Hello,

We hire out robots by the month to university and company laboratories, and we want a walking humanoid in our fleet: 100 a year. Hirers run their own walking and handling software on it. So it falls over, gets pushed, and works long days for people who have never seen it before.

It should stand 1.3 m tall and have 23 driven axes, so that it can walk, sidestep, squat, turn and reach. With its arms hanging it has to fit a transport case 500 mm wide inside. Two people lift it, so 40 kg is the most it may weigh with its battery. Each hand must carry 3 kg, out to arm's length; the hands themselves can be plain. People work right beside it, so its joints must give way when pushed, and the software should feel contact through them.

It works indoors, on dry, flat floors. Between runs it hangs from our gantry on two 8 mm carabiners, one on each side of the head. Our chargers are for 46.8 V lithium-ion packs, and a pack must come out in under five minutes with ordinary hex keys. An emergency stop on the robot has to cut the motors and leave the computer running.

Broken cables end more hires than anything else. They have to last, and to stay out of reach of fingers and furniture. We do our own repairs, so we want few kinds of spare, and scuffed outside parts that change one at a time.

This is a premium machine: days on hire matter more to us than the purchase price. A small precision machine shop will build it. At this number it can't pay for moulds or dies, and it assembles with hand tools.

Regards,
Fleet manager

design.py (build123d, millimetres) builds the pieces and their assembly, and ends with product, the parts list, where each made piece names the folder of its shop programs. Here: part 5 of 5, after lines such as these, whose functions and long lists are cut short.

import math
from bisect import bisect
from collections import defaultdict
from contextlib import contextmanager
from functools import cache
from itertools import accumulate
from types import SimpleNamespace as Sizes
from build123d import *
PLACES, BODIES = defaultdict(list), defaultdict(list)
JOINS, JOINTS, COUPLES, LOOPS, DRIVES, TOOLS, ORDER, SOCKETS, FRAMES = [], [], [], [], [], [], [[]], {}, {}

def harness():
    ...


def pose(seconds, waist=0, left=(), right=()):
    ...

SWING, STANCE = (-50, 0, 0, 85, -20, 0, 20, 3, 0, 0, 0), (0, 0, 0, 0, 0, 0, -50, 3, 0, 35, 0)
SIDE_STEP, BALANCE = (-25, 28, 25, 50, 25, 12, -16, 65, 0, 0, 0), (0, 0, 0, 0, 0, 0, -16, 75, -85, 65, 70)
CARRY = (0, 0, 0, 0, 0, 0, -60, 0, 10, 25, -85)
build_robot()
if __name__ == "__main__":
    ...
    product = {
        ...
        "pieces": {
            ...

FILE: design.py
            "Screw M4x14": {"bought": "ISO4762 M4x14", "finish": "zinc steel"},
            "Screw M4x20": {"bought": "ISO4762 M4x20", "finish": "zinc steel"},
            "Button screw M3x8": {"bought": "ISO7380 M3x8", "finish": "zinc steel"},
            "Button screw M5x8": {"bought": "ISO7380 M5x8", "finish": "blackened steel"},
            "Tapping screw": {"bought": "TAPPING 2.9x9.5"},
            "Long tapping screw": {"bought": "TAPPING 2.9x13"},
        },
        "bodies": BODIES, "joins": JOINS, "joints": JOINTS, "loops": LOOPS, "couples": COUPLES, "drives": DRIVES, "tools": TOOLS, "order": ORDER[0],
        # Battery rail, 46.8 V and 60 A: the pack slides onto its connector, whose two 6 mm2 leads reach the power board's 60 A fuse.
        # Its data lead brings charge, current and cell temperature to the board's supervisor, which reports on the waist's bus.
        # Motor rail, 46.8 V and 60 A: the contactor switches it, on two leads from the power board; a third has its coil and mirror contact.
        # The stop button's lead has two channels: one opens the coil's supply, the other its return. The supervisor reads both and the mirror
        # contact, and precharges and closes again only on a reset. Above 57 V it switches the brake resistor onto the rail.
        # Five chains of supply and RS-485 leave the power board and pass through both sockets (30 A) of each drive: waist; each leg from
        # hip pitch to ankle roll; each arm from shoulder pitch to wrist. An end plug terminates the bus and covers the last socket.
        # Each driver board is soldered to the lead bush's pins, which bring its motor's three leads (at most 24 A rms on the large drives,
        # 20 A on the small) and thermistor, and carries the chips of both encoders. The drives have no brakes.
        # When the motor rail goes, each board turns on the three lower transistors of its bridge, which shorts the windings; a capacitor holds them on.
        # Each chain has a plug-in blade fuse, which bears twice its rating through a step: 30 A on 2.5 mm2 PTFE cores for the waist
        # and for a leg, 20 A on 1.5 mm2 for an arm; the last stretch to an ankle has 1.5 mm2.
        # The cores are high-flex robot wire (0.05 mm strands, PTFE) and the bus is a shielded high-flex pair, all rated for torsion and for
        # continuous flexing at 7.5 diameters. They have no common jacket, so each bends on its own. Every cable is gripped on both sides of its
        # joint, and between the grips it rolls on the housing or in a guide, in bends of 7.5 diameters or more over the joint's whole range.
        # 12 V rail, 3 A, from the power board's converter: the computer and its fan, the light board, the contactor's coil.
        # 5 V from the computer's USB sockets, 0.9 A each: camera, inertial sensor, and the bus module, whose five pairs go to the power board.
        "cables": harness(),
        "balances": True,
        "show": [pose(1, 10, SWING, STANCE), pose(0.6), pose(1, -10, STANCE, SWING), pose(0.6), pose(1.3, 0, SIDE_STEP, BALANCE), pose(1.3, 45, CARRY, CARRY), pose(1)],
        "spec": {"grams": 34000, "size": [445, None, 1300], "volts": 46.8},
    }
